**Kick-off: V-cradle scanner for rare books**

Libraries and archives want to digitise bound books that can't go on a flatbed. We will build a floor-standing, semi-automatic V-cradle scanning robot: the operator turns the leaves; the machine flattens and photographs both pages. Plan for 40 a year.

**Books**
- Up to 30 kg and 250 mm thick, with pages up to A3 (297 x 420 mm), never opened beyond 120 degrees.
- The support follows the book by itself as leaves pass from one side to the other, at any opening.
- First touch on the page stays below 25 N. For stiff pages the operator can set at least 55 N.
- An A3 leaf can stand upright while it is turned.
- At least 300 dpi over the whole page.
- No more than 7 s of machine movement per opening.

**Room and supply**
- Base within 800 x 950 mm; everything above it within 1.4 m wide, 1.6 m deep and 2.1 m high.
- No more than 120 kg. It may be split for delivery, but the pieces must pass an 850 mm door.
- 100 to 240 V mains. All loads together take 260 W, supply losses apart.
- Reading rooms are dusty with paper. Dust must stay out of the drive, and grease off the books.

**Safety**
- Emergency stop to ISO 13850. Nothing may drop on a book when power or a drive element fails.
- Finger gaps to ISO 13854 where parts move.
- Whatever sticks out will be pulled: allow 100 N.
- Whatever touches the pages must be replaceable on site.

**Maker**

A small sheet-metal and machining shop with one fitter and a helper per machine. At this volume there will be no injection moulds and no stamping dies.

# The design

## What a thick book does to the layout

The pages lie in a V of 110 degrees, so each slopes at 35. A glass V comes down on them. Three cases size the machine:

- **Turning:** an upright A3 leaf needs 297 mm under the raised glass.
- **Thickness:** between a thin book and a 250 mm one, the page level shifts by 250 / (2 cos 35), some 150 mm.
- **Centring:** with thicknesses a and b on the two sides, the cradle must shift by (a - b) / (2 sin 35).

| Choice | Taken | Rejected, and why |
|---|---|---|
| Cameras | two, each square to the opposite page | one overhead: an A3 page rises 297 x sin 35 = 170 mm across its width, spoiling scale and focus |
| Page level | the table lifts the book | glass does it all: (297 + 150) / cos 25 = 493 mm of stroke, and focus moves by 150 x cos 35 = 123 mm |
| Column | leans back 25 degrees | upright: the raised glass would reach 56 mm ahead of the leaves, over the operator's hands |
| Cradle bearings | ball bushes | plain bushes: 38 kg x 9.81 x 0.15 = 56 N of friction, but the glass pushes sideways with only 22 x tan 35 = 15 N |

## Glass that rises and retreats

Between its buffers the glass has 355 mm along the column; 350 of that is 317 mm up and 148 mm back. The end switches trip 9 and 17 mm before those ends, which leaves 294 mm up. At the low end 441 mm of clear glass still lies over the leaf, for a 420 mm page, and the glass's plate passes 25 mm behind the leaves. With the cradle 20 mm further back, these would be 421 and 5 mm. An A3 page needs the glass in the lowest 115 mm of its stroke, and the lift keeps it there.

Carriage and glass weigh about 11.3 kg, or 100 N along the guide. A 0.8 N m gear motor drives a 10 mm lead ball screw through 60 and 24 teeth: 0.8 x 0.4 x 2π / 0.01 x 0.85 = 171 N, at 175 mm/s. A 0.5 N m spring-applied brake sits on the screw itself and holds 314 N, so a broken belt doesn't drop the glass.

The size 15 rail has two blocks 90 mm apart. If the motor stalls at its 342 N peak with something under the front of the glass, (342 + 100) / cos 25 = 488 N pushes up there, 765 mm ahead of the rail. Each block then sees at most 488 x 0.765 / 0.09 = 4.1 kN, against 11.4 kN rated. A magnetic steel band with felt wipers closes the unit against dust and grease.

## Touching a page with 22 N

The glass rides on two 12 mm rods and floats by 58 mm. It weighs 77 N along the guide. Two springs of 0.48 N/mm, stretched by 60 mm, carry 58 N of that. The rest is about 20 N, or 20 / cos 25 = 22 N on the book. Every millimetre of float adds 1.1 N, so about 31 mm gives 55 N.

A flag darkens one sensor at 2 mm, or 22 + 2 x 1.1 = 24 N: contact near the book, an obstacle higher up. At 12 mm it would be 35 N, against the 25 allowed. The ramps stay under 1.5 m/s², since at 20 / 8.7 = 2.3 m/s² the glass would leave its stop and darken the sensor by itself. A second at 42 mm bars further travel, 16 mm before the float ends. Under the glass's own weight each float bush carries 85 x 0.38 / 0.097 / 2 = 167 N, against 657 N.

## Lifting 30 kg off-centre

The bought column lifts 1,500 N over 243 mm. At the bottom its outer tube stays 25 mm above the deck; a stroke of 250 mm would leave 18, too little for a finger. Table and cradle (about 20 kg), book and glass pressure need about 560 N.

An A3 book's centre can lie 187 mm ahead of the lift: 300 x 0.187 = 56 N m, or about 77 N m with table and cradle. I don't trust a telescopic column with that. The table stands on it in rubber, and four blades reach through slots to two upright 16 mm rods. Bushes 100 mm apart take 77 / 0.1 / 2 = 385 N each. A thick book lying wholly on one side adds 300 x 0.19 = 57 N m sideways, which makes about 480 N, against 774 N. It bends the upright rods with some 80 MPa.

## A cradle that finds its own middle

Both halves run on two 16 mm rods. A right-and-left screw sets the spine gap from 2 to 200 mm, 4 mm a turn. The whole cradle floats sideways. An A3 book lying fully forward puts 300 x 204 / 284 + 40 = 255 N on the front rod. In the middle of the 518 mm span that sags it by 1.1 mm, at 82 MPa.

## Cameras, light and their reach

With the page kept near the low end of the stroke, the ports stand 910 to 980 mm from it. Near the low end, the A3 page lies off the camera's axis and needs a frame of about 574 x 430 mm. Fifty megapixels over that give 14 per mm, or 360 dpi, if the sensor behind the 55 mm lens is about 35 x 26 mm. A smaller one cuts the page; one wider than about 40 mm takes in over 8,165 / 11.8 = 692 mm and falls below 300 dpi.

One lamp sits on the column, the other on two 25 mm tubes ahead of the head. With 100 N pulling on that lamp, each tube sees 40 N m at its strut: 40,000 / 770 = 52 MPa.

## Pieces for a shop without moulds

| Family | Material | Process and what it asks |
|---|---|---|
| Welded column skins, deck | steel DC01, 1 to 1.5 mm | laser, brake, weld; inner bend radius 2 |
| Base tubes, spines | steel S235 | sawn, drilled, welded |
| Head, neck, wings, front panel, rear door | aluminium 5052-H32, mostly 1.5 and 3 mm | laser, brake; head and neck welded |
| Table, blades, leaves, ribs | aluminium 6061-T6 | laser from plate, then drilled, tapped or pocketed |
| Housings, runners, slider, end blocks | aluminium 6061-T6 | sawn, milled, bored |
| Guide, lamp and glazing profiles, lamp arms | aluminium 6063-T6 | extruded; constant section, cut to length |
| Camera covers | ABS | vacuum-formed over a turned plug; 3 degrees of draft |
| Control box, belt guard | ASA | printed lying on the face |
| Glass | toughened, 4 mm | bought; drilled before toughening |

The guide takes only 0.595 x 40 = 24 m of extrusion a year, so one press run lasts for years.

## Power, stop and leads

One 320 W supply gives 24 V, a smaller one 12 V for the cameras; both take 100 to 240 V. The loads are platen 67 W, lift 96, lamps 48, cameras 24, brake 7, controller and relay 7: 249 W.

The stop opens both channels of a safety relay, which cuts each driver and the brake by separate contacts. The float sensors' lead runs in an energy chain. Camera, laser and front-lamp leads part at six keyed sockets under the head. Mains stays behind the screwed rear door.

## Building and servicing it

1. Weld and coat base, column and head. Bolt the lift to the base, then the column from above.
2. Pass the blades through the slots from behind and set in the guide rods.
3. Build the linear unit on the bench and bolt it to the spine. Close the front panel.
4. Fit table, cradle, carriage and float.
5. Bond and frame the glass on a fixture. With its plate and ribs it hangs on three screws, and so can be changed on site.
6. Bolt on the head with six M8, then fit cameras, wings and lamp. Lay each lead before its cover closes; the rear door comes last.
7. On site, level the feet, then bolt the base to the floor through its four holes. First pack the gap of about 18 mm under the long tubes at each bolt, and tighten no more than snugly: the tubes are hollow, and without packing the bolts would bend them.

## Check against the brief

| Target | Verdict |
|---|---|
| 30 kg | as drawn, lift, guide bushes and rods hold by calculation; the whole cradle to be tested |
| 250 mm thick, following by itself at any opening | **missed** above 108 mm: near its first and last leaves a thicker book needs its thin side packed; without packing it takes 250 / (2 sin 35) = 218 mm of shift each way, so the rods must be longer and thicker and the table wider (off for the door), with the guide bushes worked out again; a dummy book must show that so thick a spine leans the 110 - 90 = 20 degrees that its end leaves then ask |
| A3, at most 120 degrees | met, with 441 - 420 = 21 mm to spare at the low end of the stroke; 110 degrees |
| Touch below 25 N, settable to 55 N | 25 N at first touch isn't shown yet: at rest it climbs from 22 N to 22 + 2 x 1.1 = 24 N before the sensor notices; this leaves 1 N, so the springs are matched to the weighed glass, and the run-on after the switch must be measured: it may be 0.7 mm, or 35 ms at 20 mm/s; 64 N calculated; bush friction and the knock of 8.7 kg landing at 20 mm/s to be tested, and if they use up that 1 N, the springs must carry more or the glass creep more slowly |
| Upright A3 leaf | **missed**: the tab of the clasp at the glass's front edge hangs 8 mm under the ridge, which leaves about 286 mm between the end switches (309 mm over the full stroke), and some 205 mm at the end leaves of a packed 250 mm book; pressing with 55 N takes 28 mm off the 286. The wider cradle does away with the packing; for the rest, the stroke must grow at its top by (297 - 258) / cos 25 = 43 mm, say 50, and column and head with it |
| 300 dpi | to be tested; depends on the camera's sensor size, which its maker must name: outside 35 to 40 mm of width, or 35 to 38 with the longer column, the lens must change. The longer column sets the head 50 x sin 25 = 21 mm back, so the frame grows to 574 + 2 x 21 = 616 mm, for some 335 dpi |
| 7 s | 3.1 s down with a slow last 25 mm, 2.0 s up, and 0.6 s more with the longer stroke; pressing on and ramps to be tested. Pressing to 55 N goes at 40 mm/s and takes 31 / 40 = 0.8 s, 6.5 in all; at the slow 20 mm/s it would be 7.3 |
| Base, overall size | met: 700 x 860 of 800 x 950; about 1,232 wide, 1,410 deep, 1,866 high of 1,400, 1,600 and 2,100, and 50 x cos 25 = 45 higher with the longer stroke |
| 850 mm door | met with the head and the wider table off: 711 mm over the glass's plate; the head passes on its side, 1,866 - 1,285 = 581 mm high |
| 120 kg | estimates run from 91 to 106 kg, without the wider cradle and longer column; add these up before they are drawn, and weigh the first one |
| 260 W | 249 W plus sensors and laser; to be measured |
| Dust and grease | band and wipers fitted, to be tested; nylon rings that clear the rods by 0.2 mm close the float's bushes, since seals that rub would use up the 1 N that the touch has to spare; **missed** at the cradle, whose rods lie open: its ten bushes need such rings too, as seals would use up much of the 15 N that centres it. Room for them must be worked out, because the outer bushes take the end stops and the middle ones run into the runners |
| Stop, no drop | provided by relay, brake and self-locking lift; to be tested |
| Finger gaps | 25 mm or more at the blades' slots, 101 - 76 = 25 mm between the leaves and the glass's plate, and 70 - 45 = 25 mm between the lift's outer tube and the deck; **missed** at three places: the screw heads on the slider's chain bracket close to 1.9 mm from the upper band clamp, and the slider itself to 15.5 mm from the lower one, so the upper buffer must be 24 mm longer, the lower one 10 mm, and the unit by both; the runners close to 6 mm from the rod posts, so the wider cradle needs end stops 19 mm longer |
| 100 N pull | lamp arms hold a downward pull by calculation; other directions, lid, wings and glass to be tested |
| Replaceable on site | met: the glass comes off by three screws, each leaf by six; a spare glass is weighed to suit the springs |

Two more weak spots remain. The feet stand only 297 mm from the middle, so a sideways push of roughly 140 to 160 N at the top starts to tip the machine if it stands free. Staff lean on it too, so every machine is bolted to the floor: four M8 floor bolts with large washers come in the box (like the packing, not in the model yet) and pass through deck and long tubes beside the feet. Against 500 N at the top, the two on the far side hold (500 x 1.87 - 91 x 9.81 x 0.297) / 0.594 = 1,130 N. Where a floor may not be drilled, the machine needs a hold on the wall, still to be worked out. And the lift closes to 216 mm for a 243 mm stroke, which I expect to be a made-to-order length.

Open points, none of them in the model that follows:

- These hold up its release: wider cradle, longer glass stroke, the three finger gaps, the camera's sensor size.
- The cradle's end rings can follow with the first machine, and the hold on the wall before the first room whose floor may not be drilled.

design.py (build123d, millimetres) builds the pieces and their assembly, and ends with product, the parts list, where each made piece names the folder of its shop programs. Its other words: bodies: what moves as one, the first standing still; joins: how the copies of a body hold; joints: a tree, each at 0 in the pose drawn; stops: copies that meet at the end of a range; couples: gears, screws, belts and cables; springs: their two ends; cables: drawn only; order: each copy with the way it comes from, and how far; show: about six seconds of the product at work; slings: cloth or cord fast to two bodies; bends: pressed aside as the other moves; carries: the load of its use; yearly: how many are made in a year; spec: the ratings, loads, sizes and flows of such a product; drives: what moves each axis; tools: tool points with their payload; unit: two parts of one bought reducer or screw. Part 1 of 6:

FILE: design.py
"""V-cradle book scanning robot: a glass V on a leaning column, a lifting and self-centring cradle, two cameras in wings."""

import math
from functools import cache

from build123d import *


LOW = (Align.CENTER, Align.CENTER, Align.MIN)
HIGH = (Align.CENTER, Align.CENTER, Align.MAX)
SIDES = (1, -1)  # right, then left
X, Y, Z = Vector(1, 0, 0), Vector(0, 1, 0), Vector(0, 0, 1)
PITCH = {3: 0.5, 4: 0.7, 5: 0.8, 6: 1, 8: 1.25}  # metric coarse threads
CLEARANCE = {3: 3.4, 4: 4.5, 5: 5.5, 6: 6.6, 8: 9}
CLINCH_HOLE = 5.4  # for an M4 self-clinching nut
WELD_NUT_HOLE, GLAND_HOLE, SOCKET_HOLE = 10.5, 12.2, 16.2  # for a DIN 929 M8 weld nut, an M12 cable gland, and a 16 mm button or socket
LEAD_IN = 0.5
RIVET_NUT_D, RIVET_NUT_HEAD, RIVET_NUT_L = 6, 7, 9  # M4 blind rivet nut, as set
SKIN = 1.5  # sheet of deck, panels and head
BEND_R = 2
SETBACK = SKIN + BEND_R
VEE = 35  # slope of leaves, panes and wings: the V opens 110 degrees


def sin(degrees):
    return math.sin(math.radians(degrees))


def cos(degrees):
    return math.cos(math.radians(degrees))


def tan(degrees):
    return math.tan(math.radians(degrees))


def seat(x, y, z, way=Z):
    """The place of a screw or a hole: its z points out of the work."""
    return Plane((x, y, z), z_dir=way).location


def within(frames, places):
    """Every place, in each of the frames in turn."""
    return [frame * place for frame in frames for place in places]


def sunk(places, depth):
    return [place * Pos(0, 0, -depth) for place in places]


def behind(places, depth):
    """The same holes, seen from the far side of a wall that is so thick."""
    return [place * Rot(180, 0, 0) for place in sunk(places, depth)]


# ---------------------------------------------------------------- base
BASE_W, BASE_D = 700, 860
DECK_Z, SKIRT = 45, 30
LEG_W, NOTCH_Y = 105, -235
TUBE_W, TUBE_H, TUBE_WALL = 40, 25, 1.5  # frame under the deck
TUBE_Z = DECK_Z - SKIN - TUBE_H / 2
RUNNER_X, RUNNER_L = 297, 848
CROSS_L = 2 * RUNNER_X - TUBE_W
CROSS_Y = (NOTCH_Y + TUBE_W / 2, -90)
PAD_T, FOOT_PAD_T, FOOT_Y = 6, 8, 385  # pads of the lift and of the levelling feet
FLOOR_BOLT_Y = 340  # M8 bolts through deck and long tubes hold the machine to the floor
PAD_Z = DECK_Z - SKIN - TUBE_H - FOOT_PAD_T
DECK_SCREW = [seat(-85, -20, DECK_Z)]

# ---------------------------------------------------------------- column
COLUMN_X, FRONT_Y, REAR_Y = 216, 18, 285
COLUMN_T, BACK_T = 1.2, 1
INNER_X, COLUMN_SETBACK = COLUMN_X - COLUMN_T, COLUMN_T + BEND_R
LEAN, KNEE_Z, COLUMN_TOP = 25, 575, 1285
GUIDE = Pos(0, FRONT_Y, KNEE_Z) * Rot(90 - LEAN, 0, 0)  # x across, y up the leaning face, z out of it
UP_GUIDE, OFF_GUIDE = Vector(0, sin(LEAN), cos(LEAN)), Vector(0, -cos(LEAN), sin(LEAN))
COLUMN_DEEP, REAR_KNEE_Z = 109, 885
RETURN_W, RETURN_X = 22, 204  # flanges that take the panels' screws
PLATE_T = 5  # foot and top plates
COLUMN_BOLT_X, COLUMN_BOLT_Y = ((60, 125), (60, 180)), (38, 262)  # the front row stands clear of the rod lugs above it
COLUMN_BOLTS_XY = [(s * x, y) for row, y in zip(COLUMN_BOLT_X, COLUMN_BOLT_Y) for x in row for s in SIDES]
SPINE_W, SPINE_D, SPINE_WALL, SPINE_Y = 60, 30, 2, 130
SLOT_X, SLOT_W, SLOT_Z = (140, 184), 11.5, (203, 552)
STRIP_W, PANEL_LOW_Z, PANEL_TOP = 86, 490, 779
SILL_Z = 134
POST_ROD_X, POST_ROD_Y = sum(SLOT_X) / 2, 55  # upright rods that guide the table
LUG_T, LUG_REAR = 8, 76
GLAND_X, GLAND_Z = (56, 85, 114), 70  # behind the lift
SIDE_SOCKETS = [GUIDE * seat(COLUMN_X, y, -30, X) for y in (436, 460)]  # for a foot switch and a second start button
INLET_AT = Plane((-120, REAR_Y + SKIN, 92), x_dir=Z, z_dir=Y).location  # IEC 60320 C14
USB_AT = [seat(x, REAR_Y + SKIN, 92, Y) for x in (90, 130)]
SILL_EARTHS = [seat(x, REAR_Y + SKIN, 92, Y) for x in (-45, -15, 15)]  # for the inlet, the door and the electrical plate
DOOR_EARTH = [seat(-100, REAR_Y + SKIN, 270, Y)]
CARRIER_SCREWS = [seat(-COLUMN_X, y, z, -X) for y in (52, 152) for z in (57, 217)]
CLIP_SCREWS = [seat(-COLUMN_X, 208, 560, -X), seat(-COLUMN_X, 360, 1191, -X)]
DOOR_SCREWS = [seat(s * RETURN_X, REAR_Y + SKIN, z, Y) for s in SIDES for z in (160, 510, 860)]
PANEL_SCREWS = [GUIDE * seat(s * RETURN_X, y, SKIN) for s in SIDES for y in (60, 400, 700)]
STRIP_SCREWS = [seat(25, FRONT_Y - SKIN, z, -Y) for z in (70, 420)]
INLET_SCREWS = [INLET_AT * seat(x, 0, 3) for x in (-20, 20)]
HEAD_BOLTS_XY = [(s * x, y) for s in SIDES for x, y in ((180, 385), (180, 442), (45, 385))]
HEAD_DOWELS_XY = [(s * 155, 413) for s in SIDES]
THROAT_X, THROAT_Y, THROAT = 100, 410, (70, 70)  # windows in the neck plate, round the plugs of the head
NECK_SOCKET_Y, NECK_SOCKET_PITCH = 392, 24
NECK_SOCKETS = [seat(s * (THROAT_X + k * NECK_SOCKET_PITCH), NECK_SOCKET_Y, COLUMN_TOP) for s in SIDES for k in (-1, 0, 1)]
SOCKET_NOSE, SOCKET_TAIL, PLUG_L = (2, 11), 12, 42

# ---------------------------------------------------------------- linear unit, in GUIDE
UNIT_W, UNIT_H, UNIT_FLOOR, UNIT_WALL, UNIT_GAP = 80, 75, 6, 3, 40
UNIT_FROM, UNIT_TO, UNIT_END = 70, 665, 750
UNIT_PORTS = [(s * 33, z) for s in SIDES for z in (-8, -68)]
UNIT_DOWELS, UNIT_DOWEL = [(s * 22, -72) for s in SIDES], (3, 10)
RAIL_Z, RAIL_L, RAIL_PITCH, RAIL_W = UNIT_FLOOR - UNIT_H, 580, 60, 15
RAIL_Y = (UNIT_FROM + UNIT_TO) / 2
RAIL_LAND, RAIL_SEAT = (19, 1), (-RAIL_W / 2, RAIL_W / 2 + 0.2)  # the rail's seat is milled into the land; it lies against the left edge
BLOCK_H, BLOCK_W, BLOCK_L, BLOCK_HOLES = 28, 34, 61.4, 26  # size 15 profile rail
SCREW_Z, SCREW_D, LEAD = -22, 16, 10
NUT_D, NUT_L, NUT_FLANGE, NUT_FLANGE_T, NUT_PCD = 28, 57, 48, 10, 38  # DIN 69051 flange nut
FIXED_T, MOTOR_PLATE_T = 20, 6
FIXED_Y = UNIT_FROM - FIXED_T
FLOATING_Y, FLOATING_SEAT, TOP_WALL = UNIT_TO + 7, 25.98, 23  # seat 26 N7
BAND_W, BAND_T, MAGNET_T, END_BLOCK_Z = 46, 0.2, 1, 5
BAND_CHANNEL, BAND_FLOOR_Z, TAPE_T, RAMP_ROOM, RAMP_CORNER_R, WIPER_L = BAND_W + 1, 4, 0.5, 50, 9, 8
CLAMP_L, CLAMP_BAR, CLAMP_NOSE, CLAMP_Y = 45, 9, 9, (57, 678)
CLAMP_T = BAND_T + CLAMP_BAR - END_BLOCK_Z
CLAMP_RELIEF = (16, 0.5)  # under the screws, between nose and heel
BUFFER_L = 15
SLIDER_Y, SLIDER_L, SLIDER_W, SADDLE_W, SADDLE_Z = 445, 200, 37, 72, (1, 11)
BLOCK_Y = (SLIDER_Y + 76, SLIDER_Y + 166)
SLIDER_MIDDLE = SLIDER_Y + SLIDER_L / 2
WIPER_Y = [SLIDER_MIDDLE + e * (SLIDER_L / 2 - 9) for e in SIDES]
STROKE = (UNIT_FROM + BUFFER_L + NUT_FLANGE_T - SLIDER_Y, UNIT_TO - BUFFER_L - SLIDER_Y - SLIDER_L)
BELT_PITCH, BELT_W, MOTOR_TEETH, SCREW_TEETH = 3, 9, 60, 24  # HTD 3M, 348 long
MOTOR_X, MOTOR_Z, MOTOR_PCD = 108, -40, 32
MOTOR_SLIDE, SLIDE_SCREW, BELT_TRAVEL = (70, 62, 4), 24, (-4, 2)  # in to take the belt, out to tighten it
PULLEY_Y, PULLEY_HUB, PULLEY_FLANGE, PULLEY_FACE = 41.5, 7.5, 1.2, 10.3
RAIL_SCREWS = [seat(0, RAIL_Y + RAIL_PITCH * (k - 4.5), RAIL_Z + 9.7) for k in range(10)]
UNIT_SCREWS = [seat(s * 15, y, RAIL_Z) for s in SIDES for y in (110, 260, 410)]
TOP_FLOOR, TOP_ROOF = 4, 3
BRAKE_D, BRAKE_L, BRAKE_PCD, BRAKE_BORE, BRAKE_PLATE_T = 46, 25, 40, 6, 3  # in the top block, on the ball screw itself
BRAKE_Y = UNIT_TO + TOP_WALL + BRAKE_PLATE_T
BRAKE_SCREWS = [seat(BRAKE_PCD / 2 * cos(a), BRAKE_Y + BRAKE_L, SCREW_Z + BRAKE_PCD / 2 * sin(a), Y) for a in (90, 210, 330)]
TOP_FOOT_SCREWS = [seat(s * 9, 738, TOP_FLOOR - UNIT_H) for s in SIDES]
BLOCK_SCREWS = [seat(s * BLOCK_HOLES / 2, y + e * BLOCK_HOLES / 2, RAIL_Z + BLOCK_H + 36) for y in BLOCK_Y for s in SIDES for e in SIDES]
NUT_SCREWS = [seat(NUT_PCD / 2 * cos(a), SLIDER_Y - NUT_FLANGE_T, SCREW_Z + NUT_PCD / 2 * sin(a), -Y) for a in (45, 135, 225, 315)]
FIXED_SCREWS = [seat(x, FIXED_Y - MOTOR_PLATE_T, z, -Y) for x, z in UNIT_PORTS]
TOP_SCREWS = [seat(x, UNIT_TO + 21, z, Y) for x, z in UNIT_PORTS]
MOTOR_SCREWS = [seat(MOTOR_X + MOTOR_PCD / 2 * cos(a), FIXED_Y, MOTOR_Z + MOTOR_PCD / 2 * sin(a), -Y) for a in (45, 135, 225, 315)]
SLIDE_SCREWS = [seat(MOTOR_X + s * SLIDE_SCREW, FIXED_Y + MOTOR_SLIDE[2], MOTOR_Z + e * SLIDE_SCREW, Y) for s in SIDES for e in SIDES]
GUARD_X, GUARD_H, GUARD_WALL = MOTOR_X + 36, 26, 2
GUARD_SCREWS = [seat(x, FIXED_Y - MOTOR_PLATE_T - GUARD_H, z, -Y) for x, z in ((-26, -40), (55, -31))]
CLAMP_HOLES = [seat(s * 16, -6, CLAMP_T) for s in SIDES]
CLAMP_AT = [Pos(0, CLAMP_Y[0], END_BLOCK_Z) * Rot(0, 0, 180), Pos(0, CLAMP_Y[1], END_BLOCK_Z)]
LIMIT_AT = [seat(-UNIT_W / 2, y, RAIL_Z + 17, -X) for y in (BLOCK_Y[0] + STROKE[0] - 14, BLOCK_Y[1] + 22)]
CHAIN_X, CHAIN_Z, CHAIN_W, CHAIN_H, CHAIN_R, CHAIN_WALL = 53, -10, 16, 12, 18, 2  # energy chain beside the unit; z of its moving run
CHAIN_ENDS, CHAIN_BEND_Y, CHAIN_LINK = (500, 680), 708, 16  # fixed end, moving end
TROUGH_X, TROUGH_Y, TROUGH_Z = 64, (262, 740), CHAIN_Z - 2 * CHAIN_R - CHAIN_H / 2
TROUGH_SCREWS = [seat(UNIT_W / 2 + SKIN, y, -68, X) for y in (300, 460, 620)]
CHAIN_BRACKET_T = 2
CHAIN_BRACKET_SCREWS = [seat(x, SLIDER_Y + SLIDER_L + CHAIN_BRACKET_T, 6, Y) for x in (27, 33)]
CHAIN_SCREWS = [seat(CHAIN_X, y + CHAIN_LINK / 2, z + CHAIN_WALL) for y, z in zip(CHAIN_ENDS, (TROUGH_Z, CHAIN_Z - CHAIN_H / 2))]

# ---------------------------------------------------------------- carriage and floating mount, in GUIDE
CARRIAGE_Y, CARRIAGE_T = (367, 630), 10
CARRIAGE_Z = SADDLE_Z[1] + CARRIAGE_T
YOKE_W, YOKE_T, YOKE_Z = 166, 10, 34
FLOAT_ROD_D, FLOAT_ROD_X, FLOAT_ROD_Z = 12, 67, 25
FLOAT_BUSH = (12, 21, 57)
HOUSING_L, HOUSING_Y, HOUSING_Z, LIP = 90, (415, 512), (10, 43), (18, 23)
CENTRE_W, CENTRE_T, CENTRE_Y = 76, 8, (325, 557)
RING_T, BUMPER_L = 3, 15
FLOAT = CARRIAGE_Y[1] - BUMPER_L - HOUSING_Y[1] - HOUSING_L / 2
HOUSING_SCREW, HOUSING_PLAY, GREASE_Y = (27, 15), 0.5, 38  # the housings settle on their rods before they are tightened
END_RING = (FLOAT_ROD_D + 0.4, 4)  # bore and length; it closes the housing without rubbing on the rod
GREASE_SCREWS = [seat(s * YOKE_W / 2, y + GREASE_Y, FLOAT_ROD_Z, s * X) for s in SIDES for y in HOUSING_Y]
CARRIAGE_SCREWS = [seat(s * 30, y, CARRIAGE_Z) for s in SIDES for y in (465, 590)]
YOKE_SCREWS = [seat(s * 22, y + e * YOKE_T, SADDLE_Z[1] + CARRIAGE_T / 2, e * Y) for y, e in zip(CARRIAGE_Y, (-1, 1)) for s in SIDES]
FLOAT_ROD_SCREWS = [seat(s * FLOAT_ROD_X, y + e * YOKE_T, FLOAT_ROD_Z, e * Y) for y, e in zip(CARRIAGE_Y, (-1, 1)) for s in SIDES]
OUTER_SCREWS = [seat(s * HOUSING_SCREW[0], y + e * HOUSING_SCREW[1], HOUSING_Z[1]) for y, e in zip(HOUSING_Y, (-1, 1)) for s in SIDES]
INNER_SCREWS = [seat(s * HOUSING_SCREW[0], y - e * HOUSING_SCREW[1], HOUSING_Z[1]) for y, e in zip(HOUSING_Y, (-1, 1)) for s in SIDES]
FORK_Y, FLAG_Y, FLAG_L = (524, 564), 492, 60  # the flag darkens the touch sensor from 2 mm of float and the overtravel sensor from 42
FORK_SCREW_X = 11
FORK_SCREWS = [seat(s * FORK_SCREW_X, y, CARRIAGE_Z + 3) for y in FORK_Y for s in SIDES]
FLAG_SCREWS = [seat(9, FLAG_Y + e * 12, HOUSING_Z[1] - CENTRE_T - SKIN, -Z) for e in SIDES]
YOKE_CABLE, YOKE_LINER_D = (10, 27), 6
# Two springs of 0.48 N/mm carry 58 of the glass's 77 N along the guide: it touches with 22 N, and presses 1.1 N more for each mm of float
SPRING_X, SPRING_Z, SPRING_D, SPRING_WIRE, SPRING_COILS, SPRING_FREE = 10, 17, 11, 1.2, 47, 75
SPRING_POST_Y, SPRING_PIN_Y, SPRING_PIN, SPRING_WINDOW = 382, 512, (4, 32), (34, 374, 518)
SPRING_POST, SPRING_EYE = (8, 12, 23), (SPRING_PIN[0] + SPRING_WIRE) / 2
SPRING_L = SPRING_PIN_Y - SPRING_POST_Y + 2 * SPRING_EYE
SPRING_POST_SCREW = [seat(0, SPRING_POST_Y, HOUSING_Z[1])]

# ---------------------------------------------------------------- platen
RIDGE_Z, PANE_T, PANE_W, RIDGE_GAP = 878, 4, 370, 0.05
VEE_PLATE_Y, VEE_PLATE_T, CLASP_Y, CLASP_T = 72, 6, -452, 3
NOSE, NOSE_R, KEEL = (338, 1092), 17, (54, 788)
CLASP_TIP, CLASP_NOTCH_Z, CLASP_TAB = 188, 958, (18, 8)
GLAZING_W, GLAZING_H, GLAZING_SLOT = 16, 10, (7, 6)  # edge rail of the panes
GLAZING_BACK, GASKET_BACK = GLAZING_W - GLAZING_SLOT[0], 2  # the glass is bedded in a silicone channel
FRAME_W = PANE_W + GASKET_BACK
PANE_L, PANE_Y = VEE_PLATE_Y - CLASP_Y - 2 * (GLAZING_BACK + GASKET_BACK), (VEE_PLATE_Y + CLASP_Y) / 2
REAR_RAIL, FRONT_RAIL, SIDE_RAIL_L = (9, FRAME_W - GLAZING_SLOT[0] - 1), (9, 180), 455
REAR_RAIL_SCREWS_T, FRONT_RAIL_SCREWS_T = (40, 190, 340), (19, 54, 157)
END_RAIL_W, PANE_BOLTS_T, PANE_BOLT_Y, PANE_HOLE = 30, (35, 165), 22, 6  # front and rear rails are bolted through the glass
PANE_SLEEVE = (4, 7)  # countersunk M3 sleeve nuts: nothing stands under the rails, toward the book
PANES = [Pos(0, 0, RIDGE_Z) * Rot(0, -VEE, 0), Pos(0, 0, RIDGE_Z) * Rot(0, VEE + 180, 0) * Pos(0, 0, -PANE_T)]  # x up the slope, the glass from z = 0 to PANE_T
RIB_T, RIB_W = 8, 20
RIBS = ((1095, 340), (1016, 232), (926, 112))  # height of each rib, and half its span between the screws
CLEAT_W, CLEAT_T, CLEAT_L = 30, 14, 30

# ---------------------------------------------------------------- lift and table
LIFT_Y, LIFT_D, LIFT_FROM, LIFT_L = -150, (110, 122, 135), (DECK_Z, 168, 263), (200, 180, 191)
LIFT_BOLTS_XY = [(s * 35, e * 20) for s in SIDES for e in SIDES]
TABLE_X, TABLE_Y, TABLE_T = 265, (-440, -20), 15
LIFT_TOP = LIFT_FROM[2] + LIFT_L[2]
MOUNT_D, MOUNT_FLANGE, MOUNT_RECESS, WASHER_T = 18, (26, 3), 2, 2  # the table floats on the lift in rubber, so that only the rods guide it
TABLE_LOW = LIFT_TOP + MOUNT_FLANGE[1] - MOUNT_RECESS
TABLE_Z = TABLE_LOW + TABLE_T
POCKETS = [(6, 146, -366, -232), (76, 146, -222, -32), (178, 244, -408, -226), (178, 244, -216, -32), (0, 66, -72, -32), (58, 146, -408, -376)]  # x0, x1, y0, y1, mirrored
POCKET_DEEP = 12
BLADE_T, BLADE_LOW_Z, BLADE_Y = 6, 410, (-428, 84)
BLADE_NECK = (432, 473)  # in the slots it stays 25 clear of their ends and of the lugs (ISO 13854)
BEAM_W, BEAM_H, BEAM_Y = SLOT_X[1] - SLOT_X[0] - BLADE_T, 15, (-428, -30)
BEAM_SCREWS_Y, TABLE_SCREWS_Y = (-380, -200, -50), (-350, -220, -80)
GUIDE_BLOCK_FRONT, GUIDE_BLOCK_Z = POST_ROD_Y - BEAM_W / 2, (357, 495)  # a bush in each end takes the tipping of a heavy book
BLADE_HEEL = (68, 380)  # inside the column each blade reaches down its guide block, to the lower screw
BLOCK_SCREWS_YZ = [(76, z) for z in (389, 464)]
LIFT = (-193, 50)  # at the bottom the outer tube stays 25 above the deck (ISO 13854)
LUG_Z = (GUIDE_BLOCK_Z[0] + LIFT[0] - RING_T - LUG_T, GUIDE_BLOCK_Z[1] + LIFT[1] + RING_T)
ROD_D, SHORT_BUSH = 16, (16, 28, 37)
SHOULDER_STEP = 4  # behind a bush, its bore is so much smaller
ROD_Z, ROD_SPAN, CRADLE_Y = 536, 284, -275
POST_T, POST_W, POST_TOP = 12, 44, 19
POSTS = [Pos(s * (TABLE_X - POST_T / 2), CRADLE_Y + e * ROD_SPAN / 2, ROD_Z) for s in SIDES for e in SIDES]
POST_SCREWS = [seat(0, e * 13, TABLE_LOW - ROD_Z, -Z) for e in SIDES]
TABLE_SCREWS = [seat(s * POST_ROD_X, y, TABLE_LOW - BEAM_H, -Z) for s in SIDES for y in TABLE_SCREWS_Y]
MOUNTS = [seat(x, LIFT_Y + y, TABLE_Z) for x, y in LIFT_BOLTS_XY]
HANDSET_AT = Pos(8, TABLE_Y[0] + 22, TABLE_LOW)
HANDSET_SCREWS = [HANDSET_AT * seat(s * 34, 6, -4, -Z) for s in SIDES]
BOX_W, BOX_L, BOX_H, BOX_WALL, BRACKET_T = 54, 130, 36, 2.4, 3
BOX = Pos(TABLE_X + 2 * BRACKET_T + BOX_W / 2, -414, 434) * Rot(40, 0, 0)
BUTTON_Y, SELECTOR_Y = (44, 19, -6), -36
BOX_GLAND = seat(0, BOX_L / 2, 13, Y)
BOX_STOP, STOP_DEEP = seat(BOX_W / 2, sum(BUTTON_Y[:2]) / 2, 16, X), 17  # emergency stop at the operator's right hand
BOX_SCREWS = [seat(s * (BOX_W / 2 - 7), e * (BOX_L / 2 - 7), -BRACKET_T, -Z) for s in SIDES for e in SIDES]
BRACKET_SCREWS = [seat(TABLE_X + BRACKET_T, y, TABLE_LOW + TABLE_T / 2, X) for y in (-417, -395)]

# ---------------------------------------------------------------- cradle: x from its middle, z from the rods
CRADLE = Pos(10, CRADLE_Y, ROD_Z)
HALVES = [CRADLE, CRADLE * Rot(0, 0, 180)]
BAR_T, BAR_H = 16, 40
RUNNER_BLOCK, RUNNER_SIZE, RUNNER_RECESS, BUSH_PROUD = (42, 134), 44, 12, 3
BRACKET_HOLES = [(67, 15), (99, 15), (67, -15), (89, -15)]
UPRIGHT_T, QUADRANT_T = 6, 8
UPRIGHT_Y = ROD_SPAN / 2 + RUNNER_SIZE / 2
LEAF_EDGE, LEAF_W, LEAF_Y, LEAF_T = (35, 111), 352, (-272, 174), 3  # the V plate passes 25 behind the rear edge at the stroke's end
LEAF = Pos(LEAF_EDGE[0], 0, LEAF_EDGE[1]) * Rot(0, -VEE, 0)  # x up the slope, the book on z = 0
PIVOT, QUADRANT_R, QUADRANT_HOLES, LOCK_ANGLE = (60, 109), 84, (72, -85, 10, 7), -25
LOCK = (PIVOT[0] + QUADRANT_HOLES[0] * cos(LOCK_ANGLE), PIVOT[1] + QUADRANT_HOLES[0] * sin(LOCK_ANGLE))
QUADRANT_ARM, LEAF_SCREWS_T = 240, (65, 140, 215)
TIE_X, TIE_T, TIE_R, TIE_WEB = 54, 5, 8, 80
TIE_HOLES_X, TIE_HOLE_Y = (78, 112), 16  # in the runners' top faces
SPINDLE_D, SPINDLE_LEAD, SPINDLE_X = 12, 2, 139
GAP_NUT_L, GAP_NUT_D, GAP_NUT_BORE, GAP_NUT_SCREW = 20, 18, 18.5, 14
WHEEL_D, WHEEL_T, SPINDLE_COLLAR = 40, 10, (SPINDLE_D, 22, 10)  # the wheel is on the screw's right end
WHEEL_BORE = 8  # its seat is thinner than the thread's root, so that the right nut passes over it
WHEEL_SEAT_D = WHEEL_BORE - 0.02
HALF_TRAVEL = (BAR_T / 2 - RUNNER_BLOCK[0], SPINDLE_X - TIE_X - GAP_NUT_L)
FLOAT_ROOM = TABLE_X - POST_T - RING_T - RUNNER_BLOCK[1] - BUSH_PROUD
CENTRING = (-FLOAT_ROOM - CRADLE.position.X, FLOAT_ROOM - CRADLE.position.X)
BOOK_Y, BOOK_W, BOOK_BOARD, BOOK_T, BOOK_SAG = (-186, 128), 252, 3, 38, 5

# ---------------------------------------------------------------- head
HEAD_Y, HEAD_Z, HEAD_X, HEAD_FLOOR_Z, CHIN_Z = -400, 1702, 250, 1608, 1494
NECK_SLOPE, NAPE_SLOPE, NAPE_Y = 43, 39, -10
CHEEK_T, CHEEK_R, LID_T, MASK_T, NECK_PLATE_T = 3, 3, 3, 2, 8
NAPE = Pos(0, NAPE_Y, HEAD_Z) * Rot(-NAPE_SLOPE, 0, 0)  # y down the back of the neck, z out of it
WING_W, WING_T, WING_L, WING_CORNER, WING_SEAM, CROTCH_X = 280, 95, 420, 47, 52, 219
WING_Y = HEAD_Y + WING_W / 2
WINGS = [Pos(0, WING_Y, 0) * Rot(0, 0, a) * Pos(CROTCH_X, 0, HEAD_FLOOR_Z) * Rot(0, VEE, 0) for a in (0, 180)]  # x to the tip, z out of the top
EYE_X, PORT_D, PORT_T, PUPIL_D = 234, 248, 2, 40
COVER_X, COVER_D, COVER_H, COVER_EDGE, COVER_DRAFT, COVER_WALL = 213, 278, 96, 18, 3, 2
COVER_RING_T, COVER_BORE, COVER_GAP = 8, 220, 0.5  # the ring stands proud of the trimmed rim
ARM_W, ARM_T, ARM_R, ARM_FLANGE = 160, 4, 5, 71  # camera bridge
GUSSET_Y, GUSSET_T, GUSSET_CLIP = 72, 3, (70, 22)
BRIDGE_D, BRIDGE_YZ, BRIDGE_CABLE_Z, BRIDGE_CABLE_D = 12, [(e * 62, z) for e in SIDES for z in (1642, 1676)], 1659, 30
CAMERA_Z, CAMERA_PLATE_T, CAMERA_SIZE, CAMERA_H, LENS_D, LENS_MOUNT = 45, 6, 96, 115, 60, (42, 5)
WING_STRIP = (14, 6, 312)
WING_SCREWS_X, WING_STRIP_X = (62, 175, 348), 205
STUD_XY, STUD_L = [(66, 0), (-25, 58), (-25, -58)], 50  # each camera is squared to its pane between nuts on three studs
CAMERA_SCREWS = [seat(s * 38, e * 38, -CAMERA_PLATE_T, -Z) for s in SIDES for e in SIDES]
PORT_SCREWS = [seat(EYE_X + s * 60, e * 45, -PORT_T, -Z) for s in SIDES for e in SIDES]
WING_SCREWS = [seat(x, e * (WING_W / 2 - SKIN - WING_STRIP[0] / 2), 0, -Z) for e in SIDES for x in WING_SCREWS_X]
COVER_SCREW_R = 122
COVER_SCREWS = [seat(COVER_X + COVER_SCREW_R * cos(a), COVER_SCREW_R * sin(a), WING_T - SKIN, -Z) for a in (45, 135, 225, 315)]
MASK_SCREWS = [seat(s * 155, HEAD_Y, 1660, -Y) for s in SIDES]
LID_SCREWS = [seat(s * x, y, HEAD_Z) for s in SIDES for x, y in ((236, -370), (236, -150), (199, -85))]
NAPE_SCREWS = [NAPE * seat(s * 199, y, 0) for s in SIDES for y in (50, 310, 570)]
FAIRING_APEX, FAIRING_X, FAIRING_ROOT_Z = (440, 1318), 290, 1640
LASER_AT = Pos(-196, -312, HEAD_FLOOR_Z)
LASER_SCREWS = [LASER_AT * seat(s * 8, 16, -2, -Z) for s in SIDES]
LASER_PIVOT, LASER_CABLE_XY = [seat(4, 0, -30, -Y)], (-190, -262)

# ---------------------------------------------------------------- lamps: x along, y to the mounting wall, z from the opening to the back
LAMP_L, LAMP_CAP_T, LAMP_R, LAMP_SIDE, LAMP_WALL, LAMP_WEB = 700, 3, 33, 30, 4, (26, 29)
LAMP_BODY_L = LAMP_L - 2 * LAMP_CAP_T
LAMP_PORTS = [(28 * cos(a), LAMP_SIDE + 28 * sin(a)) for a in (55, 125)]
LAMP_MOUNT_Z, LAMP_CABLE_Z, LAMP_LAND = 10, 15, 7  # the mounting wall is thick enough to tap
LAMP_MOUNTS = [seat(s * 172, LAMP_R, LAMP_MOUNT_Z, Y) for s in SIDES]
HANGER_MOUNTS = [*LAMP_MOUNTS, seat(0, LAMP_R, LAMP_MOUNT_Z, Y)]
LAMP_CABLE_X, LAMP_SPACER_D, LAMP_SPACER_L = -120, 20, 31
BACKER = (36, 60, 5)  # spreads the rear lamp's load over the black panel
LED_BOARD, LED_BOARD_X, LED_HOLES, LED_PLUG = (330, 30, 1.6), 172, [(x, 10) for x in (-110, 0, 110)], (-156, -2)
DIFFUSER_T, DIFFUSER_Z = 2, 2
REAR_LAMP = GUIDE * Pos(0, 732, SKIN + LAMP_SPACER_L + LAMP_R) * Rot(-90, 0, 0)
FRONT_LAMP = Pos(0, -885, 1785) * Rot(36, 0, 0)
HANGER_T, HANGER_EYE, HANGER_R, HANGER_FOOT, CROSS_ROD_L, CROSS_ROD_CHAMFER = 12, (68, 28), 13, 12, 440, 1
BOOM_X, BOOM_D, BOOM_WALL, BOOM_SLOPE, BOOM_L = 144, 25, 2, 7.5, 850
BOOM = Pos((FRONT_LAMP * Pos(0, *HANGER_EYE)).position) * Rot(-BOOM_SLOPE, 0, 0)  # y back along the arms from the cross rod
BOOMS = [BOOM * Pos(s * BOOM_X, 0, 0) for s in SIDES]
KNUCKLE_D, KNUCKLE_L, SPIGOT_L = 34, 32, 25
COLLAR_AT, STRUT_AT, ANCHORS_AT = 470, 554, (769, 836)
COLLAR_D, COLLAR_L = 35, 12
BOOM_PLAY, SADDLE_DROP = 0.3, 4  # a side, for the tube as extruded (EN 755-8)
BOOM_BORE, SPIGOT_D = BOOM_D + 2 * BOOM_PLAY, BOOM_D - 2 * (BOOM_WALL + BOOM_PLAY)
BOOM_EYE = Pos(0, 0, BOOM_PLAY)  # the set screws press the tube onto the bottom of each bore
EYES = within(BOOMS, [BOOM_EYE])
CAP_SLOT = (20, 3, 40)
STRUT_W, STRUT_T, BOOM_BAR = 40, 20, (345, 94, 10)
BOOM_SCREW_X, BOOM_CABLE_AT, LINER_D = 11, 60, 10

# ---------------------------------------------------------------- electrical plate, seen from the door
PANEL = Plane((0, SPINE_Y + SPINE_D / 2, 350), x_dir=-X, z_dir=Y).location
PANEL_SIZE, PANEL_T = (340, 420), 2
ON_PANEL = PANEL * Pos(0, 0, PANEL_T)
PLATE_SCREWS = [seat(s * 18, y, PANEL_T) for s in SIDES for y in (-185, 70)]
SUPPLY_AT, SUPPLY_SIZE, SUPPLY_HOLES = Pos(105, -95, PANEL_T) * Rot(0, 0, 90), (215, 115, 30), (75, 25)
SUPPLY_SCREWS = [SUPPLY_AT * seat(s * SUPPLY_HOLES[0], e * SUPPLY_HOLES[1], -PANEL_T, -Z) for s in SIDES for e in SIDES]
CARRIER_T, SMALL_SUPPLY_SIZE, SMALL_SUPPLY_HOLES = 4, (99, 82, 30), (37, 31)
SMALL_SUPPLY_AT = Plane((CARRIER_T - INNER_X, 128, 135), x_dir=Z, z_dir=X).location
SMALL_SUPPLY_SCREWS = [SMALL_SUPPLY_AT * seat(s * SMALL_SUPPLY_HOLES[0], e * SMALL_SUPPLY_HOLES[1], -CARRIER_T, -Z) for s in SIDES for e in SIDES]
DRIVERS = [Pos(-105, y, PANEL_T) for y in (-172, -92)]
DRIVER_SCREWS = [seat(s * 48, 0, 2) for s in SIDES]
BOARD, BOARD_AT, STANDOFF_L = (120, 80, 1.6), Pos(-100, 20, 0), 8
BOARD_PLUGS = {"supply": (38, -31), "platen": (-14, -31), "lift": (-36, -31), "stop": (12, -31), "control": (31, 31), "front lamp": (4, 31), "rear lamp": (-16, 31), "brake": (-36, 31)}
BOARD_HOLES = [(s * 55, e * 35) for s in SIDES for e in SIDES]
PLATE_EARTH = [seat(38, -120, 0, -Z)]
DIN_Y, DIN_L, CONTROLLER_X, RELAY_X, TERMINALS_X = 150, 300, -55, 20.5, 75
RELAY_SIZE = (22.5, 99, 110)
DIN_SCREWS = [seat(s * 135, DIN_Y, PANEL_T + 1) for s in SIDES]


# ================================================================ features
def plate(plane, points, thickness, radius=0):
    """A flat of sheet or plate, from its outline."""
    with BuildSketch(plane) as outline:
        Polygon(*points, align=None)
        if radius:
            fillet(outline.vertices(), radius)
    extrude(outline.sketch, amount=thickness, dir=plane.z_dir)


def box_points(x0, x1, y0, y1):
    return [(x0, y0), (x1, y0), (x1, y1), (x0, y1)]


def mirrored(half):
    """An outline from its right half, listed upward."""
    return [*half, *[(-x, y) for x, y in reversed(half) if x]]


def brick(x0, x1, y0, y1, z0, z1, mode=Mode.ADD):
    with Locations(((x0 + x1) / 2, (y0 + y1) / 2, (z0 + z1) / 2)):
        Box(abs(x1 - x0), abs(y1 - y0), abs(z1 - z0), mode=mode)


def fold(plane, a, b, angle, thickness, radius):
    """A bend on the edge a to b of the sheet that lies on plane, leaving to the left; gives the plane of the flange."""
    start, end = plane.from_local_coords(a), plane.from_local_coords(b)
    edge = Plane(start, x_dir=end - start, z_dir=plane.z_dir)
    centre = thickness + radius if angle > 0 else -radius
    with BuildSketch(Plane(edge.location * Plane.XZ.location)) as section:
        Rectangle((end - start).length, thickness, align=(Align.MIN, Align.MIN))
    revolve(section.sketch, Axis(edge.from_local_coords((0, 0, centre)), edge.x_dir * math.copysign(1, angle)), abs(angle))
    return Plane(edge.location * Pos(0, 0, centre) * Rot(angle, 0, 0) * Pos(0, 0, -centre))


def flange(plane, a, b, angle, length, thickness=SKIN, radius=BEND_R, ears=(0, 0)):
    """A bend and a plain flange; ears widen it at its ends, to close a corner."""
    wall, width = fold(plane, a, b, angle, thickness, radius), math.dist(a, b)
    left = [(-ears[0], length), (-ears[0], thickness), (0, thickness)] if ears[0] else [(0, length)]
    right = [(width, thickness), (width + ears[1], thickness), (width + ears[1], length)] if ears[1] else [(width, length)]
    plate(wall, [(0, 0), (width, 0), *right, *left], thickness)
    return wall


def holes(places, d, depth):
    with Locations(*places):
        Cylinder(d / 2, depth, align=HIGH, mode=Mode.SUBTRACT)


def lead_in(places, d):
    with Locations(*places):
        Cone(d / 2, d / 2 + LEAD_IN, LEAD_IN, align=HIGH, mode=Mode.SUBTRACT)


def bored(places, d, depth):
    holes(places, d, depth)
    lead_in(places, d)


def slots(plane, points, d, travel, depth):
    """Along the plane's x, with that travel about each point."""
    with BuildSketch(plane) as openings:
        with Locations(*points):
            SlotCenterToCenter(travel, d)
    extrude(openings.sketch, amount=depth, dir=plane.z_dir, mode=Mode.SUBTRACT)


def clear(places, m, depth):
    holes(places, CLEARANCE[m], depth)


def countersunk(places, m, depth):
    """For ISO 10642 heads, 2.24 d across."""
    clear(places, m, depth)
    with Locations(*places):
        Cone(m / 2, 1.12 * m, 0.62 * m, align=HIGH, mode=Mode.SUBTRACT)


def counterbored(places, m, d, depth, above):
    """The heads sit at places, so far under the face."""
    clear(places, m, depth)
    holes(sunk(places, -above), d, above)


def rivet_nut_holes(places, depth):
    holes(places, RIVET_NUT_D, depth)
    with Locations(*places):
        Cone(RIVET_NUT_D / 2, RIVET_NUT_HEAD / 2, (RIVET_NUT_HEAD - RIVET_NUT_D) / 2, align=HIGH, mode=Mode.SUBTRACT)


def tapped(places, m, depth):
    """A blind thread; the core hole runs three pitches further."""
    holes(places, m, depth)
    holes(places, m - PITCH[m], depth + 3 * PITCH[m])


def window(plane, x, y, size, radius, depth):
    with BuildSketch(plane) as opening:
        with Locations((x, y)):
            RectangleRounded(*size, radius)
    extrude(opening.sketch, amount=depth, dir=plane.z_dir, mode=Mode.SUBTRACT)


def tube_section(plane, w, h, wall):
    with BuildSketch(plane) as section:
        RectangleRounded(w, h, 2 * wall)
        RectangleRounded(w - 2 * wall, h - 2 * wall, wall, mode=Mode.SUBTRACT)
    return section.sketch


def on_guide(z, out):
    """(y, z) of the point at that height which lies so far out of the column's leaning face."""
    return (FRONT_Y + (z - KNEE_Z) * tan(LEAN) - out / cos(LEAN), z)


def yz(place):
    return (place.position.Y, place.position.Z)


def xz(place):
    return (place.position.X, place.position.Z)


def across(y):
    """The plane at y on which a sketch's x and y are the product's x and z; it faces the front."""
    return Plane.XZ.offset(-y)


# ================================================================ base
def make_deck():
    x, y, leg = BASE_W / 2 - SETBACK, BASE_D / 2 - SETBACK, BASE_W / 2 - LEG_W + SETBACK
    top, drop, ear = Plane.XY.offset(DECK_Z - SKIN), SKIRT - SETBACK, BEND_R - 0.2
    with BuildPart() as deck:
        plate(top, mirrored([(0, NOTCH_Y), (leg, NOTCH_Y), (leg, -y), (x, -y), (x, y)]), SKIN)
        for a, b in (((-x, y), (x, y)), ((x, y), (x, -y)), ((-x, -y), (-x, y)), ((x, -y), (leg, -y)), ((-leg, -y), (-x, -y))):
            flange(top, a, b, -90, drop, ears=(ear, ear))
        flange(top, (leg, -y), (leg, NOTCH_Y - 2), -90, drop, ears=(ear, 0))
        flange(top, (-leg, NOTCH_Y - 2), (-leg, -y), -90, drop, ears=(0, ear))
        clear([seat(bx, by, DECK_Z) for bx, by in COLUMN_BOLTS_XY], 8, SKIN)
        clear([seat(bx, LIFT_Y + by, DECK_Z) for bx, by in LIFT_BOLTS_XY], 8, SKIN)
        clear([seat(s * RUNNER_X, e * FLOOR_BOLT_Y, DECK_Z) for s in SIDES for e in SIDES], 8, SKIN)
        holes(DECK_SCREW, CLINCH_HOLE, SKIN)
    return deck.part


def make_long_tube():
    with BuildPart() as tube:
        extrude(tube_section(Plane.XZ, TUBE_W, TUBE_H, TUBE_WALL), amount=RUNNER_L / 2, both=True)
        clear([seat(0, e * FOOT_Y, -TUBE_H / 2, -Z) for e in SIDES], 8, TUBE_WALL)
        clear([seat(0, e * FLOOR_BOLT_Y, TUBE_H / 2) for e in SIDES], 8, TUBE_H)
    return tube.part


def make_cross_tube():
    with BuildPart() as tube:
        extrude(tube_section(Plane.YZ, TUBE_W, TUBE_H, TUBE_WALL), amount=CROSS_L / 2, both=True)
    return tube.part


def make_column_tube():
    """It has the holes of both rows."""
    row = {x for x, _ in COLUMN_BOLTS_XY}
    with BuildPart() as tube:
        add(make_cross_tube())
        holes([seat(x, 0, TUBE_H / 2) for x in row], WELD_NUT_HOLE, TUBE_WALL)
        holes([seat(x, 0, -TUBE_H / 2, -Z) for x in row], 18, TUBE_WALL)  # the weld nuts pass
    return tube.part


def make_foot_pad():
    with BuildPart() as pad:
        plate(Plane.XY, box_points(-16, 16, -20, 20), FOOT_PAD_T, 3)
        holes([seat(0, 0, FOOT_PAD_T)], 8, FOOT_PAD_T)
    return pad.part


def make_lift_pad():
    with BuildPart() as pad:
        plate(Plane.XY, box_points(-55, 55, CROSS_Y[0] + TUBE_W / 2 - LIFT_Y, CROSS_Y[1] - TUBE_W / 2 - LIFT_Y), PAD_T, 3)
        clear([seat(x, y, PAD_T) for x, y in LIFT_BOLTS_XY], 8, PAD_T)
    return pad.part


# ================================================================ column
def column_side():
    """The right side, with the flanges for the black panel and the door."""
    wall, rear = Plane.YZ.offset(INNER_X), REAR_Y - COLUMN_SETBACK
    low, high = yz(GUIDE * Pos(0, 10, -COLUMN_SETBACK)), yz(GUIDE * Pos(0, 765, -COLUMN_SETBACK))
    with BuildPart() as side:
        plate(wall, [(FRONT_Y, DECK_Z), (rear, DECK_Z), (rear, REAR_KNEE_Z + 2), on_guide(REAR_KNEE_Z + 5, -COLUMN_DEEP), on_guide(COLUMN_TOP, -COLUMN_DEEP),
                     on_guide(COLUMN_TOP, -COLUMN_SETBACK), on_guide(KNEE_Z + 2, -COLUMN_SETBACK), (FRONT_Y, KNEE_Z - 3)], COLUMN_T)
        flange(wall, low, high, -90, RETURN_W - COLUMN_SETBACK, COLUMN_T)
        flange(wall, (rear, REAR_KNEE_Z), (rear, DECK_Z), -90, RETURN_W - COLUMN_SETBACK, COLUMN_T)
        holes(sunk(PANEL_SCREWS[:3] + DOOR_SCREWS[:3], SKIN), CLINCH_HOLE, COLUMN_T)
    return side.part


def make_column_side_right():
    with BuildPart() as side:
        add(column_side())
        holes(SIDE_SOCKETS, SOCKET_HOLE, COLUMN_T)
    return side.part


def make_column_side_left():
    with BuildPart() as side:
        add(mirror(column_side(), Plane.YZ, mode=Mode.PRIVATE))
        clear(CARRIER_SCREWS + CLIP_SCREWS, 4, COLUMN_T)
    return side.part


def make_column_front():
    face = across(FRONT_Y + COLUMN_T)
    with BuildPart() as front:
        plate(face, box_points(-INNER_X, INNER_X, DECK_Z, KNEE_Z - 3), COLUMN_T)
        for x in (s * x for s in SIDES for x in SLOT_X):
            window(face, x, sum(SLOT_Z) / 2, (SLOT_W, SLOT_Z[1] - SLOT_Z[0]), 2, COLUMN_T)
        window(face, 0, 245, (STRIP_W - 16, 310), 6, COLUMN_T)  # hand hole to the harness
        holes([seat(x, FRONT_Y, GLAND_Z, -Y) for x in GLAND_X], GLAND_HOLE, COLUMN_T)
        holes(sunk(STRIP_SCREWS, SKIN), CLINCH_HOLE, COLUMN_T)
    return front.part


def make_front_strip():
    with BuildPart() as strip:
        plate(across(FRONT_Y), box_points(-STRIP_W / 2, STRIP_W / 2, DECK_Z + 1, PANEL_LOW_Z - 1), SKIN, 1)
        clear(STRIP_SCREWS, 4, SKIN)
    return strip.part


def make_column_back():
    with BuildPart() as back:
        plate(Plane.XY.offset(-COLUMN_DEEP), box_points(-INNER_X, INNER_X, 397, 833), BACK_T)
    return back.part


def make_sill():
    with BuildPart() as sill:
        plate(across(REAR_Y + SKIN), box_points(-COLUMN_X, COLUMN_X, DECK_Z, SILL_Z), SKIN)
        window(Plane(INLET_AT), 0, 0, (27.5, 47.5), 2, -SKIN)  # cut-out of the C14 inlet
        clear(sunk(INLET_SCREWS, 3), 3, SKIN)
        holes(USB_AT, 22.3, SKIN)
        clear(SILL_EARTHS, 4, SKIN)
    return sill.part


def make_foot_plate():
    front, rear, bar = FRONT_Y + COLUMN_T, REAR_Y - 5, 32
    with BuildPart() as foot:
        plate(Plane.XY, mirrored([(INNER_X, front), (INNER_X, front + bar), (SPINE_W / 2 + 6, front + bar), (SPINE_W / 2 + 6, rear - bar), (INNER_X, rear - bar), (INNER_X, rear)]), PLATE_T)
        clear([seat(x, y, PLATE_T) for x, y in COLUMN_BOLTS_XY], 8, PLATE_T)
    return foot.part


def make_top_plate():
    front, rear = on_guide(COLUMN_TOP, -SETBACK)[0], on_guide(COLUMN_TOP - PLATE_T, BACK_T - COLUMN_DEEP)[0]
    with BuildPart() as top:
        plate(Plane.XY, box_points(-INNER_X, INNER_X, front, rear), PLATE_T)
        holes(sunk(NECK_SOCKETS, COLUMN_TOP - PLATE_T), SOCKET_HOLE, PLATE_T)
        holes([seat(x, y, PLATE_T) for x, y in HEAD_BOLTS_XY], WELD_NUT_HOLE, PLATE_T)
        holes([seat(x, y, PLATE_T) for x, y in HEAD_DOWELS_XY], 5.98, PLATE_T)
    return top.part


SPINE_Z = -UNIT_H - SPINE_D / 2  # middle of the leaning spine, in GUIDE
SPINE_FROM = (SPINE_Y - FRONT_Y + SPINE_Z * cos(LEAN)) / sin(LEAN)
SPINE_TO = (COLUMN_TOP - PLATE_T - KNEE_Z - SPINE_Z * sin(LEAN)) / cos(LEAN)
SPINE_KNEE_Z = (GUIDE * Pos(0, SPINE_FROM, SPINE_Z)).position.Z
LOWER_SPINE_NUTS, UPPER_SPINE_NUTS = within([PANEL], sunk(PLATE_SCREWS, PANEL_T)), sunk(UNIT_SCREWS, UNIT_FLOOR) + sunk(TOP_FOOT_SCREWS, TOP_FLOOR)


def make_lower_spine():
    with BuildPart() as spine:
        extrude(tube_section(Plane((0, SPINE_Y, DECK_Z + PLATE_T)), SPINE_W, SPINE_D, SPINE_WALL), amount=KNEE_Z)
        split(bisect_by=Plane((0, SPINE_Y, SPINE_KNEE_Z), z_dir=Z + UP_GUIDE), keep=Keep.BOTTOM)
        rivet_nut_holes(LOWER_SPINE_NUTS, SPINE_WALL)
    return spine.part


def make_upper_spine():
    with BuildPart() as spine:
        extrude(tube_section(Plane((0, 0, SPINE_Z), x_dir=X, z_dir=Y), SPINE_W, SPINE_D, SPINE_WALL), amount=SPINE_TO + SPINE_D)
        split(bisect_by=Plane((0, SPINE_FROM, SPINE_Z), z_dir=(0, cos(LEAN / 2), sin(LEAN / 2))), keep=Keep.TOP)
        split(bisect_by=Plane((0, SPINE_TO, SPINE_Z), z_dir=(0, cos(LEAN), sin(LEAN))), keep=Keep.BOTTOM)
        rivet_nut_holes(UPPER_SPINE_NUTS, SPINE_WALL)
    return spine.part


def make_rod_lug():
    """About the rod; x toward the column's side, which it is welded to."""
    front, rear = FRONT_Y + COLUMN_T - POST_ROD_Y, LUG_REAR - POST_ROD_Y
    with BuildPart() as lug:
        plate(Plane.XY.offset(-LUG_T / 2), box_points(-15, INNER_X - POST_ROD_X, front, rear), LUG_T)
        bored([seat(0, 0, s * LUG_T / 2, s * Z) for s in SIDES], ROD_D + 0.05, LUG_T)
        holes([seat(0, rear, 0, Y)], 4, rear)
    return lug.part


def make_black_panel():
    knee = BEND_R * tan(LEAN / 2)
    with BuildPart() as panel:
        plate(Plane.XY, box_points(-COLUMN_X, COLUMN_X, knee, PANEL_TOP), SKIN)
        drop = KNEE_Z - PANEL_LOW_Z - knee
        apron = flange(Plane.XY, (COLUMN_X, knee), (-COLUMN_X, knee), -LEAN, drop)
        for x in (s * x for s in SIDES for x in SLOT_X):
            window(apron, COLUMN_X + x, drop, (SLOT_W, 2 * (SLOT_Z[1] - PANEL_LOW_Z)), 2, SKIN)
        window(Plane.XY, 0, (UNIT_END + 34) / 2, (UNIT_W + 2, UNIT_END - 32), 1, SKIN)
        window(Plane.XY, TROUGH_X / 2, sum(TROUGH_Y) / 2, (TROUGH_X - 2 * SKIN, TROUGH_Y[1] - TROUGH_Y[0]), 1, SKIN)
        clear(within([GUIDE.inverse()], PANEL_SCREWS), 4, SKIN)
        clear(within([GUIDE.inverse() * REAR_LAMP], sunk(LAMP_MOUNTS, -LAMP_SPACER_L - SKIN)), 5, SKIN)
        holes([GUIDE.inverse() * REAR_LAMP * seat(LAMP_CABLE_X, LAMP_R + LAMP_SPACER_L, LAMP_CABLE_Z, -Y)], 8, SKIN)
    return panel.part


def make_door():
    face = across(REAR_Y + SKIN)
    with BuildPart() as door:
        plate(face, box_points(-COLUMN_X, COLUMN_X, SILL_Z + 1, REAR_KNEE_Z + 3), SKIN, 2)
        with BuildSketch(face):  # vents, low and high
            with Locations((0, 200), (0, 800)):
                with GridLocations(20, 0, 14, 1):
                    SlotOverall(60, 5, rotation=90)
        extrude(amount=SKIN, mode=Mode.SUBTRACT)
        clear(DOOR_SCREWS + DOOR_EARTH, 4, SKIN)
    return door.part


def make_electrical_plate():
    w, h = PANEL_SIZE[0] / 2, PANEL_SIZE[1] / 2
    with BuildPart() as panel:
        plate(Plane.XY, box_points(-w, w, -h, h), PANEL_T)
        flange(Plane.XY, (w, h), (w, -h), 90, 12, PANEL_T)
        flange(Plane.XY, (-w, -h), (-w, h), 90, 12, PANEL_T)
        clear(PLATE_SCREWS + SUPPLY_SCREWS + PLATE_EARTH, 4, PANEL_T)
        holes(sunk(within(DRIVERS, DRIVER_SCREWS), 2) + sunk(DIN_SCREWS, 1), CLINCH_HOLE, PANEL_T)
        holes([BOARD_AT * seat(x, y, PANEL_T) for x, y in BOARD_HOLES], 4.2, PANEL_T)
    return panel.part

def make_supply_carrier():
    notch = (LUG_Z[0] - 1, LUG_Z[0] + LUG_T + 1)
    with BuildPart() as carrier:
        plate(Plane.YZ.offset(-INNER_X), [(42, 51), (172, 51), (172, 227), (42, 227), (42, notch[1]), (LUG_REAR + 2, notch[1]), (LUG_REAR + 2, notch[0]), (42, notch[0])], CARRIER_T, 2)
        holes(sunk(CARRIER_SCREWS, COLUMN_T), 4, CARRIER_T)
        countersunk(SMALL_SUPPLY_SCREWS, 3, CARRIER_T)
    return carrier.part


def circuit_board(size, places):
    with BuildPart() as board:
        Box(*size, align=LOW)
        holes([seat(x, y, size[2]) for x, y in places], 3.2, size[2])
    return board.part


def make_interface_board():
    return circuit_board(BOARD, BOARD_HOLES)


def make_led_board():
    return circuit_board(LED_BOARD, LED_HOLES)


# ================================================================ linear unit
def unit_section():
    w, inner, land = UNIT_W / 2, UNIT_W / 2 - UNIT_WALL, RAIL_LAND[0] / 2
    with BuildSketch() as section:
        Polygon(*mirrored([(w, -UNIT_H), (w, 0), (BAND_W / 2, 0), (BAND_W / 2, -MAGNET_T), (UNIT_GAP / 2, -MAGNET_T), (UNIT_GAP / 2, -UNIT_WALL), (28, -UNIT_WALL), (28, -10), (inner - 3, -14), (inner, -14),
                           (inner, -62), (inner - 3, -62), (28, -66), (28, RAIL_Z), (land, RAIL_Z), (land, RAIL_Z + RAIL_LAND[1])]), align=None)
    return section.sketch


def unit_dowels(y, way):
    return [seat(x, y, z, way) for x, z in UNIT_DOWELS]


def make_guide_profile():
    with BuildPart() as profile:
        with BuildSketch(across(UNIT_TO)):
            add(unit_section())
        extrude(amount=UNIT_TO - UNIT_FROM, dir=-Y)
        brick(*RAIL_SEAT, UNIT_FROM, UNIT_TO, RAIL_Z, RAIL_Z + RAIL_LAND[1], Mode.SUBTRACT)
        holes(sunk(RAIL_SCREWS, 9.7), 4, UNIT_FLOOR)
        tapped(sunk(TROUGH_SCREWS, SKIN), 4, 8)
        countersunk(UNIT_SCREWS, 4, UNIT_FLOOR)
        holes(LIMIT_AT, 8, UNIT_WALL)
        for y, way in ((UNIT_FROM, -Y), (UNIT_TO, Y)):
            tapped([seat(x, y, z, way) for x, z in UNIT_PORTS], 5, 12)
            holes(unit_dowels(y, way), UNIT_DOWEL[0] - 0.02, 7)
    return profile.part


def make_fixed_block():
    with BuildPart() as block:
        brick(-UNIT_W / 2, UNIT_W / 2, FIXED_Y, UNIT_FROM, -UNIT_H, END_BLOCK_Z)
        holes([seat(0, FIXED_Y, SCREW_Z, -Y)], 28, 16)  # two bearings 6001
        holes([seat(0, FIXED_Y, SCREW_Z, -Y)], 22, FIXED_T)
        clear(sunk(FIXED_SCREWS, MOTOR_PLATE_T), 5, FIXED_T)
        bored(unit_dowels(UNIT_FROM, Y), UNIT_DOWEL[0] + 0.04, 7)
        tapped(within(CLAMP_AT[:1], sunk(CLAMP_HOLES, CLAMP_T)), 4, 8)
    return block.part


def make_top_block():
    floor, roof = TOP_FLOOR - UNIT_H, END_BLOCK_Z - TOP_ROOF
    with BuildPart() as block:
        brick(-UNIT_W / 2, UNIT_W / 2, UNIT_TO, UNIT_END, -UNIT_H, END_BLOCK_Z)
        window(across(UNIT_END), 0, (floor + roof) / 2, (52, roof - floor), 11, UNIT_END - UNIT_TO - TOP_WALL)  # room for brake and encoder
        countersunk(TOP_FOOT_SCREWS, 4, TOP_FLOOR)
        holes([seat(foot.position.X, foot.position.Y, END_BLOCK_Z) for foot in TOP_FOOT_SCREWS], 9.5, TOP_ROOF)  # the key reaches them here
        bored([seat(0, UNIT_TO + TOP_WALL, SCREW_Z, Y)], FLOATING_SEAT, UNIT_TO + TOP_WALL - FLOATING_Y)  # bearing 6000; the screw floats in it
        holes([seat(0, UNIT_TO + TOP_WALL, SCREW_Z, Y)], 22, TOP_WALL)
        counterbored(TOP_SCREWS, 5, 10, 21, UNIT_END - UNIT_TO - 21)
        bored(unit_dowels(UNIT_TO, -Y), UNIT_DOWEL[0] + 0.04, 7)
        tapped(sunk(BRAKE_SCREWS, BRAKE_L + BRAKE_PLATE_T), 3, 9)
        tapped(within(CLAMP_AT[1:], sunk(CLAMP_HOLES, CLAMP_T)), 4, 8)
    return block.part


def make_brake_plate():
    """The steel face that the brake's disc bears on."""
    with BuildPart() as disc:
        with Locations(seat(0, BRAKE_Y, SCREW_Z, Y)):
            Cylinder(BRAKE_D / 2 + 0.5, BRAKE_PLATE_T, align=HIGH)
        holes([seat(0, BRAKE_Y, SCREW_Z, Y)], 12, BRAKE_PLATE_T)
        holes(sunk(BRAKE_SCREWS, BRAKE_L), 3.2, BRAKE_PLATE_T)
    return disc.part
